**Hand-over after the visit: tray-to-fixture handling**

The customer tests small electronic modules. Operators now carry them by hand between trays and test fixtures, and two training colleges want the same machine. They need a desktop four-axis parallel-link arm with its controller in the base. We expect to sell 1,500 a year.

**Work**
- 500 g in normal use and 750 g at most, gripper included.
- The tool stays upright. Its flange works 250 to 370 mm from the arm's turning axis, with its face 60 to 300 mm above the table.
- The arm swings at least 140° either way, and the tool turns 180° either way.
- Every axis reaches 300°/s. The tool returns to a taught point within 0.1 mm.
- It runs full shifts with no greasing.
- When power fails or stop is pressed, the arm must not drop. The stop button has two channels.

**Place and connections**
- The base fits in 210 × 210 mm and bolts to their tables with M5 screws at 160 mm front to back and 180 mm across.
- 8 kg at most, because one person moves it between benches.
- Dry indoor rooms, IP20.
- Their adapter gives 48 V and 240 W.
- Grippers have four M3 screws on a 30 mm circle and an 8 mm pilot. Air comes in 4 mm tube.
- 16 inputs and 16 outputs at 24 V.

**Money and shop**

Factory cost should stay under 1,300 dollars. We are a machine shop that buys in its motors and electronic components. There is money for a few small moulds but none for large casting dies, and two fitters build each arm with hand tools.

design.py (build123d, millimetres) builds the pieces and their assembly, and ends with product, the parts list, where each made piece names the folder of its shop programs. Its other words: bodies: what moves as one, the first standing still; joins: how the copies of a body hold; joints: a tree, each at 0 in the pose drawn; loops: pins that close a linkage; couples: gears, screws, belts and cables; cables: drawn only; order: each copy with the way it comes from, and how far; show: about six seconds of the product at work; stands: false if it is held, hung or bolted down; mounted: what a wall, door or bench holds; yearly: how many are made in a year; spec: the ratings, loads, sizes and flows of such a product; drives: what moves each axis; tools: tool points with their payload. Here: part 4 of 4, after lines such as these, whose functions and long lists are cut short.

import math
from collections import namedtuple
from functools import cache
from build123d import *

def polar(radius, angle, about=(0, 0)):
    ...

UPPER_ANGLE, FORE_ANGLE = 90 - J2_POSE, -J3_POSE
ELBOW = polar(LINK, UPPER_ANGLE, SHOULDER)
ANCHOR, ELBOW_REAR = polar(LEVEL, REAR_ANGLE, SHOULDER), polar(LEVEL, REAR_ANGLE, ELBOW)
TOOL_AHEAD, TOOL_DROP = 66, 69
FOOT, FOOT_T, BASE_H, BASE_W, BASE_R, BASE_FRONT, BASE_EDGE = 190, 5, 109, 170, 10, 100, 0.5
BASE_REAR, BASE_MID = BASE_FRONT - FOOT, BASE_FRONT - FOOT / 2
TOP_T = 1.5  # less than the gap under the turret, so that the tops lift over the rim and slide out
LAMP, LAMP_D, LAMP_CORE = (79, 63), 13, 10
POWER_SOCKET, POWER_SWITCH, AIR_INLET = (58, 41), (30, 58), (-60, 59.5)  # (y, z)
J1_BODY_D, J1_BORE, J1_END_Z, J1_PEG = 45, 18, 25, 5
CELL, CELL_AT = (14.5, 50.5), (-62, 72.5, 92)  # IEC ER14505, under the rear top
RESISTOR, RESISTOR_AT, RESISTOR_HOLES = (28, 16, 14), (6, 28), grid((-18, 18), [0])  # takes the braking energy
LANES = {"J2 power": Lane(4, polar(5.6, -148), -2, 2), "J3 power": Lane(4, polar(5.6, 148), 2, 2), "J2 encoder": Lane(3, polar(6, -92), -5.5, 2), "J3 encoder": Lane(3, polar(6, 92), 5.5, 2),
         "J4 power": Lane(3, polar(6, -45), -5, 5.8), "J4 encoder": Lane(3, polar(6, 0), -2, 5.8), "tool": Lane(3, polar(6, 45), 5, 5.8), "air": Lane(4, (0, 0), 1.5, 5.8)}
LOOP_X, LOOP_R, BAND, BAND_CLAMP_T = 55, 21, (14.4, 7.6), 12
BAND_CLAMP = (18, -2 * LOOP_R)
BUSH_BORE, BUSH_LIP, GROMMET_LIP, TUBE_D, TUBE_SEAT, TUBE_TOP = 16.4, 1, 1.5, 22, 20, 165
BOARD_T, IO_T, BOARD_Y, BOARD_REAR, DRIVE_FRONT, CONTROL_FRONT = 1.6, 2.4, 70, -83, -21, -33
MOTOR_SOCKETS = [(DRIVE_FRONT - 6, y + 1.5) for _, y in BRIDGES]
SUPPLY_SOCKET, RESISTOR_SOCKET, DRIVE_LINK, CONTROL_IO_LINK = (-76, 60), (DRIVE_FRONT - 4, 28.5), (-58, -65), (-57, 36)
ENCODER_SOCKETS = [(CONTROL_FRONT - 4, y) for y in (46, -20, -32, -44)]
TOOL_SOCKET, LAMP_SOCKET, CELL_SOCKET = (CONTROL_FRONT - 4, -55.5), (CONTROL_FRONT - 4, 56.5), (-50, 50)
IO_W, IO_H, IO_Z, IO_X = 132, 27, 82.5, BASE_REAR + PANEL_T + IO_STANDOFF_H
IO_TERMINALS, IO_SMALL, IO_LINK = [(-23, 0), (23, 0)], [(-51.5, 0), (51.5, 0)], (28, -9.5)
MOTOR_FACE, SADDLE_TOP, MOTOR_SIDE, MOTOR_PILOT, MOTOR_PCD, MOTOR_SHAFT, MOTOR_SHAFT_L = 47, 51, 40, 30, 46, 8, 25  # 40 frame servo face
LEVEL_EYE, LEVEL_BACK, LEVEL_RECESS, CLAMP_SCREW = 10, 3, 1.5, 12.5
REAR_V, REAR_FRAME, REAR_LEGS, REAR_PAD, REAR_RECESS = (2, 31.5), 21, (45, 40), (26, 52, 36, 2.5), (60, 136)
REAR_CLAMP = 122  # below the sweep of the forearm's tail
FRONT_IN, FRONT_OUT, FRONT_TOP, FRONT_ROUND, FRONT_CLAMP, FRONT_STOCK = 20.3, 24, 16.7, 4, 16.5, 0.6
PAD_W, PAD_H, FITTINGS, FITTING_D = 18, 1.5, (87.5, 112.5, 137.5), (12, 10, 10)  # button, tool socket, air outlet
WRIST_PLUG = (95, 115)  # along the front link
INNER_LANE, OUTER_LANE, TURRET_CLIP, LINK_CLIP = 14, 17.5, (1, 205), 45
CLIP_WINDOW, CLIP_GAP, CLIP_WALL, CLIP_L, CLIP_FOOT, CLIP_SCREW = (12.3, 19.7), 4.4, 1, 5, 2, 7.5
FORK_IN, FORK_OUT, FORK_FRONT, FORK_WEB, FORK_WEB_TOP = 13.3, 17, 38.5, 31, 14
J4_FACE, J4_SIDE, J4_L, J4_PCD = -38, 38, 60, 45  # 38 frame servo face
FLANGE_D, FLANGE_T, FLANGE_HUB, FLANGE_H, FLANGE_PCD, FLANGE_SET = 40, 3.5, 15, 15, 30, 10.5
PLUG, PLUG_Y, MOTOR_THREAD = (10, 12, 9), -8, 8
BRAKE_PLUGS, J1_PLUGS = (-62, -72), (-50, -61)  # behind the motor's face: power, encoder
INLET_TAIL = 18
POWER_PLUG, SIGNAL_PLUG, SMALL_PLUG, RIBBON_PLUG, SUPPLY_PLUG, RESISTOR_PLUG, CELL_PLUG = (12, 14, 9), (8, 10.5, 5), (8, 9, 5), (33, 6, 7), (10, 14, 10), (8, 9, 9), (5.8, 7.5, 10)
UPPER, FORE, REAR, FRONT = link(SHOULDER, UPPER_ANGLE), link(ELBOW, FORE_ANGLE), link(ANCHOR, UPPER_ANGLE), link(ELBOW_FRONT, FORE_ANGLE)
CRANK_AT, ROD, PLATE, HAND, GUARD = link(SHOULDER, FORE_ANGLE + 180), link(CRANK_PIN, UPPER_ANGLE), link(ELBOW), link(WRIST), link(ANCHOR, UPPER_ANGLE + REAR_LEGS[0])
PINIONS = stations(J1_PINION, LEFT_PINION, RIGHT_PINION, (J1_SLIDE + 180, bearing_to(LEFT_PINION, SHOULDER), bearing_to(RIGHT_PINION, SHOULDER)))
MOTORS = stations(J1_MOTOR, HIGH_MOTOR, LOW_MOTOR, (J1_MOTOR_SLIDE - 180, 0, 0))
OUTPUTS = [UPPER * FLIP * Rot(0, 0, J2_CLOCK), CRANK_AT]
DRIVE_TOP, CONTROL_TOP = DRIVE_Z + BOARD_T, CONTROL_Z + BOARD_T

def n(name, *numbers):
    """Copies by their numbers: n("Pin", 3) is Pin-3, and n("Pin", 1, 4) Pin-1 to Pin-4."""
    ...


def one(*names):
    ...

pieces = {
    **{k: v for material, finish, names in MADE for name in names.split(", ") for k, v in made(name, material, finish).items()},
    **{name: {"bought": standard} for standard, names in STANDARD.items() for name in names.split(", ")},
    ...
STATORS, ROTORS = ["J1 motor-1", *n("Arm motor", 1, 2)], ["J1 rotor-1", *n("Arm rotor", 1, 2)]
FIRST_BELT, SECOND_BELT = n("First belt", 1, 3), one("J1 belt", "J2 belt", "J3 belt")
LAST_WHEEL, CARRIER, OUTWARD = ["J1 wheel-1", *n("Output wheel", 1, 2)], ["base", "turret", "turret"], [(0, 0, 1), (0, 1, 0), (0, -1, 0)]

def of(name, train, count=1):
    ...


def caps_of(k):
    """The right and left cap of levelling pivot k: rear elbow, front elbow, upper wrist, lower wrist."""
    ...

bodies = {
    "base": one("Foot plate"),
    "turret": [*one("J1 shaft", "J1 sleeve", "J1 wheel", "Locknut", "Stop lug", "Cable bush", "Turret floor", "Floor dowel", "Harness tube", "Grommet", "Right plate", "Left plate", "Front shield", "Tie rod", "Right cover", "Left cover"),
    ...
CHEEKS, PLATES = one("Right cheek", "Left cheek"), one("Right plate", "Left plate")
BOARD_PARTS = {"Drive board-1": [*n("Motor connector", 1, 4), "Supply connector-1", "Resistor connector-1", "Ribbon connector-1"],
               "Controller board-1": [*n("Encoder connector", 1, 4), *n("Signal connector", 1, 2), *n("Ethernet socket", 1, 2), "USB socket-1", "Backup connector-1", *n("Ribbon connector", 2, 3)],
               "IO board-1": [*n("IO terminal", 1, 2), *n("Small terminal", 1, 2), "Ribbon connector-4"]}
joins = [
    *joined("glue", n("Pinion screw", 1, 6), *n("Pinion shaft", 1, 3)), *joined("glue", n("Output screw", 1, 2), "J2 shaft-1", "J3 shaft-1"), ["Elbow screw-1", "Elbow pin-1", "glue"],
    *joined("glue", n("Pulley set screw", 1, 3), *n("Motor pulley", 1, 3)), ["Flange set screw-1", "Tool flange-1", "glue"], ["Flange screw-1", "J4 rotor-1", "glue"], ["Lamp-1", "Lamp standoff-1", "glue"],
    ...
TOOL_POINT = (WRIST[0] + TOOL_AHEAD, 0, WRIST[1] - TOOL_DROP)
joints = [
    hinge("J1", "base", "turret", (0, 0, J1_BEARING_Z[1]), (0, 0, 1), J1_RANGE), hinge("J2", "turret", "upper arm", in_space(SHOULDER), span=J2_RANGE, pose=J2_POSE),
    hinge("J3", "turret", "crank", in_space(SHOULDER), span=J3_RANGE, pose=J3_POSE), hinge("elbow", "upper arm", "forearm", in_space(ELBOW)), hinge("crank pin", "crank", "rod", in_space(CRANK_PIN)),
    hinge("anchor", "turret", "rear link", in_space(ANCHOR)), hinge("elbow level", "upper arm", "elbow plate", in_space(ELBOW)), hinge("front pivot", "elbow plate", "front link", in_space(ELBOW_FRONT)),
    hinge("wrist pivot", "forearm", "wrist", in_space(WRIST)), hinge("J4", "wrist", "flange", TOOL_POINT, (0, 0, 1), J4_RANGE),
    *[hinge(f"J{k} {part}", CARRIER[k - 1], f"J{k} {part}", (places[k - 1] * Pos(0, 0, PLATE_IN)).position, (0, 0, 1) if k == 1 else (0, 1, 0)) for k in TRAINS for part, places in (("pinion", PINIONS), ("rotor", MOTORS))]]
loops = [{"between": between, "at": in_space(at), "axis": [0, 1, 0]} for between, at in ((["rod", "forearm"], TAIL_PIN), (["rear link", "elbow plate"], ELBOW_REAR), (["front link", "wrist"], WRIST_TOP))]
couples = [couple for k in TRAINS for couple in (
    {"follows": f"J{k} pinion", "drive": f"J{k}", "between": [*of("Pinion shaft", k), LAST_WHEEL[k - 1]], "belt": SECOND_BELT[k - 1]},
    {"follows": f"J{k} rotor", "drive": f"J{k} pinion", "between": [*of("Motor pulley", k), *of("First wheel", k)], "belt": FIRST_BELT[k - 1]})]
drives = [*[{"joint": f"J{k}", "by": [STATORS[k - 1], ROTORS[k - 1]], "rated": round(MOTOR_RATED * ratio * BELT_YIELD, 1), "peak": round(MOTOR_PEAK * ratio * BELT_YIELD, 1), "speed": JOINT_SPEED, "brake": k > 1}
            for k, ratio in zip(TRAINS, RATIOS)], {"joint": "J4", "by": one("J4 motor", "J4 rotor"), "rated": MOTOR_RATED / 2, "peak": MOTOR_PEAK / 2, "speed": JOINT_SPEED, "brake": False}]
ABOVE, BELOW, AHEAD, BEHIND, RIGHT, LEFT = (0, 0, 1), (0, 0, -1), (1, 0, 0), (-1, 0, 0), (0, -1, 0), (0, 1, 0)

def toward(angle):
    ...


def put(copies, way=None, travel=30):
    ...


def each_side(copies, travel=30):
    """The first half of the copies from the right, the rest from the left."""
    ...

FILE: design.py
def group(name, *steps):
    return {"group": name, "steps": list(steps)}


def rings(name, k=1):
    return [f"{name} outer ring-{k}", f"{name} inner ring-{k}"]


def against(way):
    return tuple(-c for c in way)


def cartridge_steps(k):
    out = OUTWARD[k - 1]
    return [group(f"cartridge {k}", put(of("Cartridge", k)), put(rings("Pinion", 2 * k - 1), out), put(of("Pinion sleeve", k), out), put(of("Cartridge spacer", k), out), put(rings("Pinion", 2 * k), out)),
            group(f"pinion {k}", put(of("Pinion shaft", k)), put(of("Belt flange", k), against(out), 40), put(of("First key", k), tuple(Plane(PINIONS[k - 1]).x_dir), 10))]


def pinion_steps(k):
    """Two of its four screws hold the cartridge for now."""
    out = OUTWARD[k - 1]
    return [put(f"@cartridge {k}", against(out)), put(of("Cartridge washer", k, 4)[:2], out), put(of("Cartridge screw", k, 4)[:2], out), put(f"@pinion {k}", out, 50),
            put(f"Pinion washer-{2 * k - 1}", against(out)), put(f"Pinion screw-{2 * k - 1}", against(out))]


def motor_group(k):
    out = OUTWARD[k - 1]
    return group(f"motor {k}", put([STATORS[k - 1], ROTORS[k - 1]]), put(of("Motor saddle", k), out, 40), put(of("Motor screw", k, 2), out), put(of("Motor pulley", k), out),
                 put(of("Pulley set screw", k), tuple(Plane(MOTORS[k - 1]).x_dir), 10))


def train_steps(k):
    """The belts are endless: each is slipped over its wheels while slack, and tensioned in the slots."""
    out = OUTWARD[k - 1]
    return [{"put": [SECOND_BELT[k - 1]], "in_place": "wound"}, put(of("Cartridge washer", k, 4)[2:], out), put(of("Cartridge screw", k, 4)[2:], out),
            put(f"@motor {k}", out, 120), put(of("Saddle screw", k, 4), out), put(of("First wheel", k), out), put(f"Pinion washer-{2 * k}", out),
            put(f"Pinion screw-{2 * k}", out), {"put": [FIRST_BELT[k - 1]], "in_place": "wound"}, put(of("Motor plug", k, 2), tuple(Plane(MOTORS[k - 1]).x_dir), 6)]


def plate_group(plate, k):
    out, side = OUTWARD[k - 1], 4 - k
    return [*cartridge_steps(k), group(f"housing {k}", put(of("Shoulder housing", side)), put(rings("Shoulder", 2 * side - 1), out), put(rings("Shoulder", 2 * side), out)),
            group(f"plate {k}", put(plate), put(f"@housing {k}", against(out)), put(of("Housing screw", side, 4), out), put(of("Arm stop", side), out), put(of("Arm buffer", side), out),
                  put(of("Turret clip", side), against(out)), put(of("Clip screw", side), against(out)), *pinion_steps(k))]


def wheel_steps(k):
    out = OUTWARD[k - 1]
    return [put(of("Snap ring", k - 1), out), put(of("Output key", k - 1), tuple(Plane(OUTPUTS[k - 2]).x_dir), 10), put(of("Output wheel", k - 1), out), put(of("Output washer", k - 1), out), put(of("Output screw", k - 1), out)]


def cap_steps(k):
    """The bearings slide in from outside, so a worn pivot is opened with a key alone. Each side is closed while it lies uppermost: the ring is laid on its bearing, and the cap's recess centres it."""
    (right, left), screws = caps_of(k), of("Cap screw", k, 6)
    return [put(rings("Pivot", 2 * k - 1), RIGHT), put(rings("Pivot", 2 * k), LEFT), *each_side(of("Pivot screw", k, 2)),
            put(of("Cap shim", k), LEFT), put(left, LEFT), put(screws[3:], LEFT), put(of("Wave washer", k), RIGHT), put(right, RIGHT), put(screws[:3], RIGHT)]


def eye_steps(k):
    return [put(of("Rod pin", k), RIGHT), put(of("Eye bush", k), LEFT), put(of("Eye screw", k), LEFT)]


UPPER_BACK, FORE_TOP, DOWN_ARM = toward(UPPER_ANGLE + 90), toward(FORE_ANGLE + 90), toward(FORE_ANGLE)
# The base is wired and its harness laid while it stands open; the shell comes down over it afterwards.
# The J2 and J3 shafts are drawn into their shoulder bearings by their own M5 threads, against a tube on the inner rings, so no force passes through balls or arm.
order = [
    put("Foot plate-1"), put(n("Pillar", 1, 4), ABOVE), put(n("Pillar screw", 1, 4), BELOW), put([*n("Thermal pad", 1, 4), *n("Board spacer", 1, 7), "Braking resistor-1"], ABOVE), put(n("Resistor screw", 1, 2), ABOVE),
    *[group(board, put(board), put(parts, ABOVE)) for board, parts in list(BOARD_PARTS.items())[:2]],
    put("@Drive board-1", ABOVE), put(n("Board standoff", 1, 5) + n("Bridge screw", 1, 2), ABOVE), put("@Controller board-1", ABOVE), put(n("Board screw", 1, 5), ABOVE),
    group("J1 housing", put("J1 housing-1"), put(rings("J1", 1), ABOVE, 50), put("J1 spacer-1", ABOVE), put("J1 sleeve-1", ABOVE), put(rings("J1", 2), ABOVE)),
    group("J1 shaft", put("J1 shaft-1"), put(n("J1 wheel dowel", 1, 2), BELOW), put("Floor dowel-1", ABOVE), put("Stop lug-1", BELOW, 70), put("J1 wheel-1", BELOW, 70),
          put(n("J1 wheel screw", 1, 4), ABOVE, 40), put("Cable bush-1", BELOW)),
    *cartridge_steps(1), motor_group(1), group("lamp", put("Lamp-1"), put("Light ring-1", ABOVE)),
    group("deck", put("Deck-1"), put("@J1 housing", BELOW), put(n("J1 housing screw", 1, 4), ABOVE), *pinion_steps(1), put("@J1 shaft", ABOVE, 70), put("Locknut-1", BELOW),
          put("Stop post-1", ABOVE), put("Stop lock washer-1", BELOW), put("Stop screw-1", BELOW), put("Stop buffer-1", ABOVE), *train_steps(1), put("Lamp standoff-1", ABOVE), put("@lamp", ABOVE)),
    put("@deck", ABOVE, 120), put(n("Deck screw", 1, 4), ABOVE, 50), {"put": ["Harness clamp-1"], "path": [[0, 0, 10], [20, 0, 0], [0, -80, 0]]}, put(n("Harness screw", 1, 2), BELOW),
    put("Base shell-1", ABOVE, 120), put(n("Shell screw", 1, 4), BELOW),
    group("cell", put("Cell clip-1"), put("Backup cell-1", AHEAD, 50)), {"put": ["@cell"], "path": [[0, -10, 0], [0, 0, 40]]},
    group("IO board", put("IO board-1"), put(BOARD_PARTS["IO board-1"][:4], BEHIND), put("Ribbon connector-4", AHEAD), put(n("IO standoff", 1, 5), BEHIND), put(n("IO board screw", 1, 5), AHEAD)),
    group("panel", put("Rear panel-1"), put(one("Power switch", "Power socket", "Air inlet"), BEHIND), put(one("Power socket nut", "Air inlet nut"), AHEAD), put("@IO board", AHEAD), put(n("IO panel screw", 1, 5), BEHIND)),
    put("@panel", BEHIND), put(n("Panel lock washer", 1, 4), BEHIND), put(n("Panel screw", 1, 4), BEHIND),
    group("floor", put("Turret floor-1"), *each_side(n("Plate dowel", 1, 4)), put("Harness tube-1", ABOVE)), put("@floor", ABOVE), put(n("Floor screw", 1, 6), ABOVE, 60), put("Grommet-1", ABOVE),
    *[{"put": [top], "path": [[0, 0, TOP_T + 0.3], [way * 120, 0, 0]]} for top, way in (("Front top-1", 1), ("Rear top-1", -1))], put(n("Top screw", 1, 8), ABOVE),
    *plate_group("Left plate-1", 2), *plate_group("Right plate-1", 3),
    put("@plate 2", LEFT, 60), put(n("Plate screw", 7, 9), LEFT), put(one("Front shield", "Tie rod"), RIGHT, 80), put(n("Plate screw", 10, 12), LEFT),
    group("J2 shaft", put("J2 shaft-1"), put(rings("Tip"), RIGHT)),
    group("crank", put("Crank-1"), put(rings("Eye", 1), RIGHT), put(rings("Eye", 2), RIGHT)),
    *[group(cheek_name, put(cheek_name), put(rings("Elbow", k), way)) for cheek_name, k, way in zip(CHEEKS, (3, 4), (RIGHT, LEFT))],
    group("forearm", put("Forearm-1"), *each_side(n("Wrist collar", 1, 2)), put(rings("Elbow", 1), RIGHT), put("Elbow sleeve-1", LEFT), put(rings("Elbow", 2), LEFT), put(rings("Eye", 3), RIGHT), put(rings("Eye", 4), RIGHT),
          put("Drive rod-1", toward(UPPER_ANGLE + 180)), *eye_steps(2), *each_side(n("Elbow shim", 1, 2)), put("@Left cheek-1", LEFT), put("Elbow spacer-1", RIGHT), put("@Right cheek-1", RIGHT)),
    group("arm", put("Upper arm-1"), put(rings("Ear"), RIGHT), put("@J2 shaft", LEFT), put(n("Hub screw", 1, 4), LEFT), put("@crank", UPPER_BACK, 40), put("J3 shaft-1", RIGHT, 60),
          put("Crank pin-1", DOWN_ARM), put(n("Pinch screw", 1, 2), DOWN_ARM), put("@forearm", toward(UPPER_ANGLE), 40), put("Elbow pin-1", LEFT, 50), put("Elbow washer-1", RIGHT), put("Elbow screw-1", RIGHT), *eye_steps(1)),
    put("@arm", RIGHT, 100), put("@plate 3", RIGHT, 60), put(n("Plate screw", 1, 6), RIGHT),
    *[step for k in (2, 3) for step in (*wheel_steps(k), motor_group(k), *train_steps(k))],
    group("rear link", put("Rear link-1"), put(rings("Pivot", 9), RIGHT), put(rings("Pivot", 10), LEFT), put("Cable guard-1", toward(UPPER_ANGLE + REAR_LEGS[0] - 90), 40),
          put(n("Guard screw", 1) + n("Guard screw", 3), RIGHT), put(n("Guard screw", 2) + n("Guard screw", 4), LEFT),
          put(["Cable clamp-1", *n("Link clip", 1, 2)], against(UPPER_BACK), 40), put(n("Clamp screw", 1, 2), against(UPPER_BACK), 40)),
    put("@rear link", UPPER_BACK, 40), *each_side(n("Anchor pin", 1, 2)), *cap_steps(1),
    group("fork", put("Wrist fork-1"), put("Wrist spacer-1", RIGHT, 50)), put("@fork", AHEAD, 40), *cap_steps(4),
    group("front link", put("Front link-1"), put(one("Guide button", "Tool socket", "Air outlet"), FORE_TOP), put(["Cable clamp-2", "Wrist connector-1"], against(FORE_TOP), 40), put(n("Clamp screw", 3, 4), against(FORE_TOP), 40)),
    put("@front link", FORE_TOP, 50), *cap_steps(2), *cap_steps(3),
    put("Motor bracket-1", AHEAD), put(n("Bracket screw", 1, 4), AHEAD), put(one("J4 motor", "J4 rotor"), ABOVE, 100), put(n("J4 screw", 1, 4), BELOW),
    put("Tool flange-1", BELOW), put("Flange screw-1", BELOW), put("Flange set screw-1", BEHIND, 10),
    group("housing", put("Wrist housing-1"), put("Vent cap-1", ABOVE)), put("@housing", ABOVE, 90), *each_side(n("Wrist screw", 1, 2)),
    put("Right cover-1", RIGHT, 90), put("Left cover-1", LEFT, 90), *each_side(n("Cover screw", 1, 6), 50)]

def run(body, points, first, last):
    """Waypoints of a cable on one body: it sets out along first, arrives along last, and runs fair between."""
    at = [Vector(p) for p in points]
    ways = [Vector(first), *[(b - a).normalized() + (c - b).normalized() for a, b, c in zip(at, at[1:], at[2:])], Vector(last)]
    return [[body, [round(v, 2) for v in p], [round(v, 3) for v in way.normalized()]] for p, way in zip(at, ways)]


def on_link(place, u, v, y):
    return tuple((place * Pos(u, v, -y)).position)


def cable(d, *runs, finish="black rubber"):
    return {"d": d, "finish": finish, "through": [point for part in runs for point in part]}


def up_the_shaft(name, points, *runs, finish="black rubber"):
    """From the boards to the harness clamp, round a loose half loop on the foot plate, and up the J1 shaft and the harness tube to the grommet; the 0.3 m between clamp and grommet take the twist."""
    d, at, side, high = LANES[name]
    z, mouth_z = FOOT_T + high, J1_END_Z - BUSH_LIP
    loop = [["base", [*polar(LOOP_R + side, angle, (LOOP_X, -LOOP_R)), z], [*polar(1, angle + 90), 0]] for angle in (-90, 0, 90)]
    return cable(d, run("base", [*points, (BAND_CLAMP[0] - 4, BAND_CLAMP[1] - side, z)], AHEAD, AHEAD), loop, run("base", [(at[0] + mouth_z - z, at[1], z), (*at, mouth_z)], BEHIND, ABOVE),
                 run("turret", [(*at, TUBE_TOP - 10), (*at, GROMMET_TOP)], ABOVE, ABOVE), *runs, finish=finish)


def motor_plug_at(train, plug):
    return (MOTORS[train - 1] * Pos(MOTOR_SIDE / 2 + PLUG[0] / 2, PLUG_Y, MOTOR_FACE + BRAKE_PLUGS[plug])).position


def to_high_motor(plug):
    x, y, z = motor_plug_at(2, plug)
    return [["turret", [x, y, z - PLUG[1] / 2], list(ABOVE)]]


def to_low_motor(plug, lane, turn):
    """Over a half turn from the grommet, and down into the plug."""
    (x, y, z), over = motor_plug_at(3, plug), Vector(turn) - Vector(LANES[lane].at)
    crest = Vector(*turn, GROMMET_TOP + over.length / 2) - over / 2
    return [["turret", list(crest), list(over.normalized())], *run("turret", [(*turn, GROMMET_TOP), (x, y, z + PLUG[1] / 2)], BELOW, BELOW)]


def along_the_arm(side_y, band_y, d=3):
    """Through the turret's clip beside the crank, past the anchor's axis, through the rear link's clip and clamp, over the elbow and through the front link's clamp."""
    rear_v, front_v, u = REAR_V[1] - LEVEL_BACK - d / 2, FRONT_TOP - LEVEL_BACK - d / 2, toward(UPPER_ANGLE)
    return (run("turret", [(TURRET_CLIP[0], side_y, z) for z in (TURRET_CLIP[1] - CLIP_L / 2, ANCHOR[1] - 24)], ABOVE, ABOVE)
            + run("rear link", [on_link(GUARD, 16, 2, side_y), on_link(REAR, LINK_CLIP, rear_v - CLIP_WALL, side_y)], ABOVE, u)
            + run("rear link", [on_link(REAR, REAR_CLAMP - 10, rear_v, band_y), on_link(REAR, REAR_CLAMP + 30, rear_v, band_y)], u, u)
            + [["elbow plate", [ELBOW[0], band_y, ELBOW[1] + ARCH], list(AHEAD)]]
            + run("front link", [on_link(FRONT, FRONT_CLAMP - 7, front_v, band_y), on_link(FRONT, FRONT_CLAMP + 12, front_v, band_y)], DOWN_ARM, DOWN_ARM))


def to_wrist_plug(side_y):
    return run("front link", [on_link(FRONT, 75, 5, side_y), on_link(FRONT, WRIST_PLUG[0], 3, side_y)], DOWN_ARM, DOWN_ARM)


def to_wrist(side_y, y):
    """The J4 motor's own leads, from their plug in the front link, with slack for the forearm's lowest angle."""
    return (run("front link", [on_link(FRONT, WRIST_PLUG[1], 3, side_y), on_link(FRONT, 135, 3, side_y)], DOWN_ARM, DOWN_ARM)
            + run("wrist", [on_link(HAND, 7, 30, y), on_link(HAND, FORK_WEB + 1, 19, y), on_link(HAND, TOOL_AHEAD - J4_SIDE / 2, 19, y)], BELOW, AHEAD))


def to_fitting(k, side_y, bend):
    x, v = FITTINGS[k], FRONT_TOP + PAD_H - 12
    return run("front link", [on_link(FRONT, 70, 2, side_y), on_link(FRONT, x - bend - 12, v - bend, side_y / 2), on_link(FRONT, x - bend, v - bend, 0)], DOWN_ARM, DOWN_ARM) + [["front link", on_link(FRONT, x, v, 0), FORE_TOP]]


def power_from(k):
    return (DRIVE_FRONT, MOTOR_SOCKETS[k - 1][1], DRIVE_TOP + POWER_PLUG[2] / 2)


def signal_from(socket):
    return (CONTROL_FRONT, socket[1], CONTROL_TOP + SIGNAL_PLUG[2] / 2)


ARCH, GROMMET_TOP = 64, TUBE_TOP + GROMMET_LIP
J1_PLUG_AT = [tuple((MOTORS[0] * Pos(MOTOR_SIDE / 2 + PLUG[0] / 2, PLUG_Y - PLUG[1] / 2, MOTOR_FACE + z)).position) for z in J1_PLUGS]
RESISTOR_ENDS = [(RESISTOR_AT[0] + way * RESISTOR[0] / 2, RESISTOR_AT[1], FOOT_T + 8) for way in (-1, 1)]
SOCKET_TAIL, SWITCH_TAIL = (BASE_REAR + 14, *POWER_SOCKET), (BASE_REAR + 17.1, *POWER_SWITCH)
SUPPLY_TOP = DRIVE_TOP + SUPPLY_PLUG[2]

# Rails: 48 V, 5 A from the adapter by the power socket, the switch (live core) and the drive board's 7.5 A fuse. Motor 48 V, 6 A peak an axis (J4 3 A), behind two
#   stop switches in series, which ramp it up in 30 ms. From converters on the drive board: 24 V 3 A, of which the user's I/O and the tool get 1.5 A behind an electronic fuse;
#   12 V 0.5 A (gate drive); 5 V 2 A (encoders, logic, and USB behind a 0.5 A switch a port); 3.3 V on each board. The controller caps what the four bridges take at 120 W.
# J1 to J4 motors: one three-phase bridge each on the drive board, which measures two phases, by Motor connector-1 to -4 and the power cables (0.5 mm2, J4 0.25 mm2).
# J2 and J3 brakes: a low-side switch each on the drive board, fed at half duty from behind the stop switches, by two more cores of their power cables.
# Braking resistor: 22 ohm across the motor rail, switched in at 52 V, by Resistor connector-1 and its two leads.
# Encoders: an RS-485 port each on the controller, with 5 V and the 3.6 V backup cell (behind a blocking diode, on Backup connector-1), by Encoder connector-1 to -4 and the encoder cables.
# J4's two cables part at Wrist connector-1, so that its motor can be changed alone. Air runs in one 4 mm tube from Air inlet-1 to Air outlet-1; its valve is the user's.
# Guide button and tool socket (two short-proof outputs, two inputs): controller, by Signal connector-1 and the tool cable. Lamp: controller, by Signal connector-2.
# Stop button (outside): two closed channels on Small terminal-1, through both ribbon cables. Either one opening cuts the motor rail, sets both brakes and shorts all windings,
#   which brakes J1 and J4; the controller reads both channels and tries each switch alone at every start. The conveyor's encoder comes in on Small terminal-2, with a 5 V suppressor diode on each line.
# The I/O board makes its own 5 V 0.5 A from the user's 24 V with a switching module, for its registers and for the conveyor's encoder.
# The lines through J1 are loose, fine-stranded robot cables. There is no fan: the bridges pass their heat through pads into the foot plate.
cables = [
    cable(2, run("base", [SOCKET_TAIL, (-64, 46, 50), (SWITCH_TAIL[0], SWITCH_TAIL[1] + 2.5, SWITCH_TAIL[2])], AHEAD, BEHIND), finish="red rubber"),
    cable(2, run("base", [(SWITCH_TAIL[0], SWITCH_TAIL[1] - 2.5, SWITCH_TAIL[2]), (-60, 42, 54), (-63, 62, 36), (SUPPLY_SOCKET[0], SUPPLY_SOCKET[1] + 3, SUPPLY_TOP)], AHEAD, BELOW), finish="red rubber"),
    cable(2, run("base", [(SOCKET_TAIL[0], SOCKET_TAIL[1], SOCKET_TAIL[2] - 3), (-68, 57, 31), (SUPPLY_SOCKET[0], SUPPLY_SOCKET[1] - 3, SUPPLY_TOP)], AHEAD, BELOW)),
    cable(1, run("base", [(DRIVE_LINK[0], DRIVE_LINK[1] - 3, DRIVE_TOP + 4), (DRIVE_LINK[0], -76, 27), (DRIVE_LINK[0], DRIVE_LINK[1] - 3, CONTROL_TOP + 4)], RIGHT, LEFT), finish="grey rubber"),
    cable(1, run("base", [(*CONTROL_IO_LINK, CONTROL_TOP + RIBBON_PLUG[2]), (-56, 30, 62), (IO_X + IO_T + RIBBON_PLUG[2], IO_LINK[0], IO_Z + IO_LINK[1])], ABOVE, BEHIND), finish="grey rubber"),
    *[cable(1.2, run("base", [(x, y + apart, z) for x, y, z in (signal_from(LAMP_SOCKET), (-21, 62, 52), (-19, 66, 74), (0, 66, 87), (48, 67, 88), (62, 64, 96), (LAMP[0] - LAMP_CORE / 2, LAMP[1], BASE_H - 11))], AHEAD, AHEAD), finish=finish)
      for apart, finish in ((1, "red rubber"), (-1, "black rubber"))],
    cable(4, run("base", [power_from(1), (-2, 41, 20), (14, 30, 27.5), J1_PLUG_AT[0]], AHEAD, AHEAD)),
    cable(3, run("base", [signal_from(ENCODER_SOCKETS[0]), (0, 45, 33), (18, 33, 23.5), (29, 21, 19), J1_PLUG_AT[1]], AHEAD, AHEAD)),
    cable(1.5, run("base", [(DRIVE_FRONT, RESISTOR_SOCKET[1] + 1.5, DRIVE_TOP + 4.5), RESISTOR_ENDS[0]], AHEAD, AHEAD), finish="white rubber"),
    cable(1.5, run("base", [(DRIVE_FRONT, RESISTOR_SOCKET[1] - 1.5, DRIVE_TOP + 4.5), (-6, 17.5, 13), (20, 16, 13), (26, 22, 13), RESISTOR_ENDS[1]], AHEAD, BEHIND), finish="white rubber"),
    *[cable(1.2, run("base", [(CELL_AT[0], CELL_AT[1], CELL_AT[2] + apart), (-68, 66, 88 + apart), (-58, 54 - apart, 70), (CELL_SOCKET[0], CELL_SOCKET[1] - apart, CONTROL_TOP + CELL_PLUG[2])], BEHIND, BELOW), finish=finish)
      for apart, finish in ((1.25, "red rubber"), (-1.25, "black rubber"))],
    up_the_shaft("J2 power", [power_from(2), (-9, 1, 11), (-5, -25, 7.5)], to_high_motor(0)), up_the_shaft("J3 power", [power_from(3)], to_low_motor(0, "J3 power", (-11, 27))),
    up_the_shaft("J2 encoder", [signal_from(ENCODER_SOCKETS[1])], to_high_motor(1)), up_the_shaft("J3 encoder", [signal_from(ENCODER_SOCKETS[2])], to_low_motor(1, "J3 encoder", (2, 26))),
    up_the_shaft("J4 power", [power_from(4)], along_the_arm(-OUTER_LANE, -5), to_wrist_plug(-15)), cable(3, to_wrist(-15, -2)),
    up_the_shaft("J4 encoder", [signal_from(ENCODER_SOCKETS[3])], along_the_arm(-INNER_LANE, -2), to_wrist_plug(-11.5)), cable(3, to_wrist(-11.5, 2)),
    up_the_shaft("tool", [signal_from(TOOL_SOCKET)], along_the_arm(INNER_LANE, 1), to_fitting(1, 11.5, 10)),
    cable(2, run("front link", [on_link(FRONT, FITTINGS[1] - 3, FRONT_TOP + PAD_H - 12, -2), on_link(FRONT, FITTINGS[1] - 14, -6, -4), on_link(FRONT, FITTINGS[0], FRONT_TOP + PAD_H - 16, 0)], against(FORE_TOP), FORE_TOP)),
    up_the_shaft("air", [(BASE_REAR + INLET_TAIL, *AIR_INLET), (-30, -55, 50), (-10, -47, 25)], along_the_arm(OUTER_LANE, 4.5, 4), to_fitting(2, 15, 13), finish="black plastic")]

product = {
    "name": "Desktop four-axis parallel-link arm", "yearly": 1500, "pieces": pieces, "bodies": bodies, "joins": joins, "joints": joints, "loops": loops, "couples": couples, "drives": drives,
    "tools": [{"on": "Tool flange-1", "at": list(TOOL_POINT), "payload_kg": 0.5}], "cables": cables, "order": order, "stands": False, "mounted": ["Foot plate-1"],
    "spec": {"grams": 8000, "volts": 48, "watts": 240, "ip": 20, "mates": [["Tool flange-1", f"PCD {FLANGE_PCD}"]], "loads": [{"on": "Tool flange-1", "newtons": 7.5, "way": [0, 0, -1]}]},
    "show": [{"move": {"J1": -60, "J2": 5, "J3": -10}, "seconds": 0.9}, {"move": {"J2": 30, "J3": 25}, "seconds": 0.7}, {"move": {"J2": -35, "J3": -45, "J4": 90}, "seconds": 1},
             {"move": {"J1": 100, "J4": -180}, "seconds": 1.4}, {"move": {"J2": 30, "J3": 25}, "seconds": 1}, {"move": {"J1": 0, "J2": 0, "J3": 0, "J4": 0}, "seconds": 1.2}]}
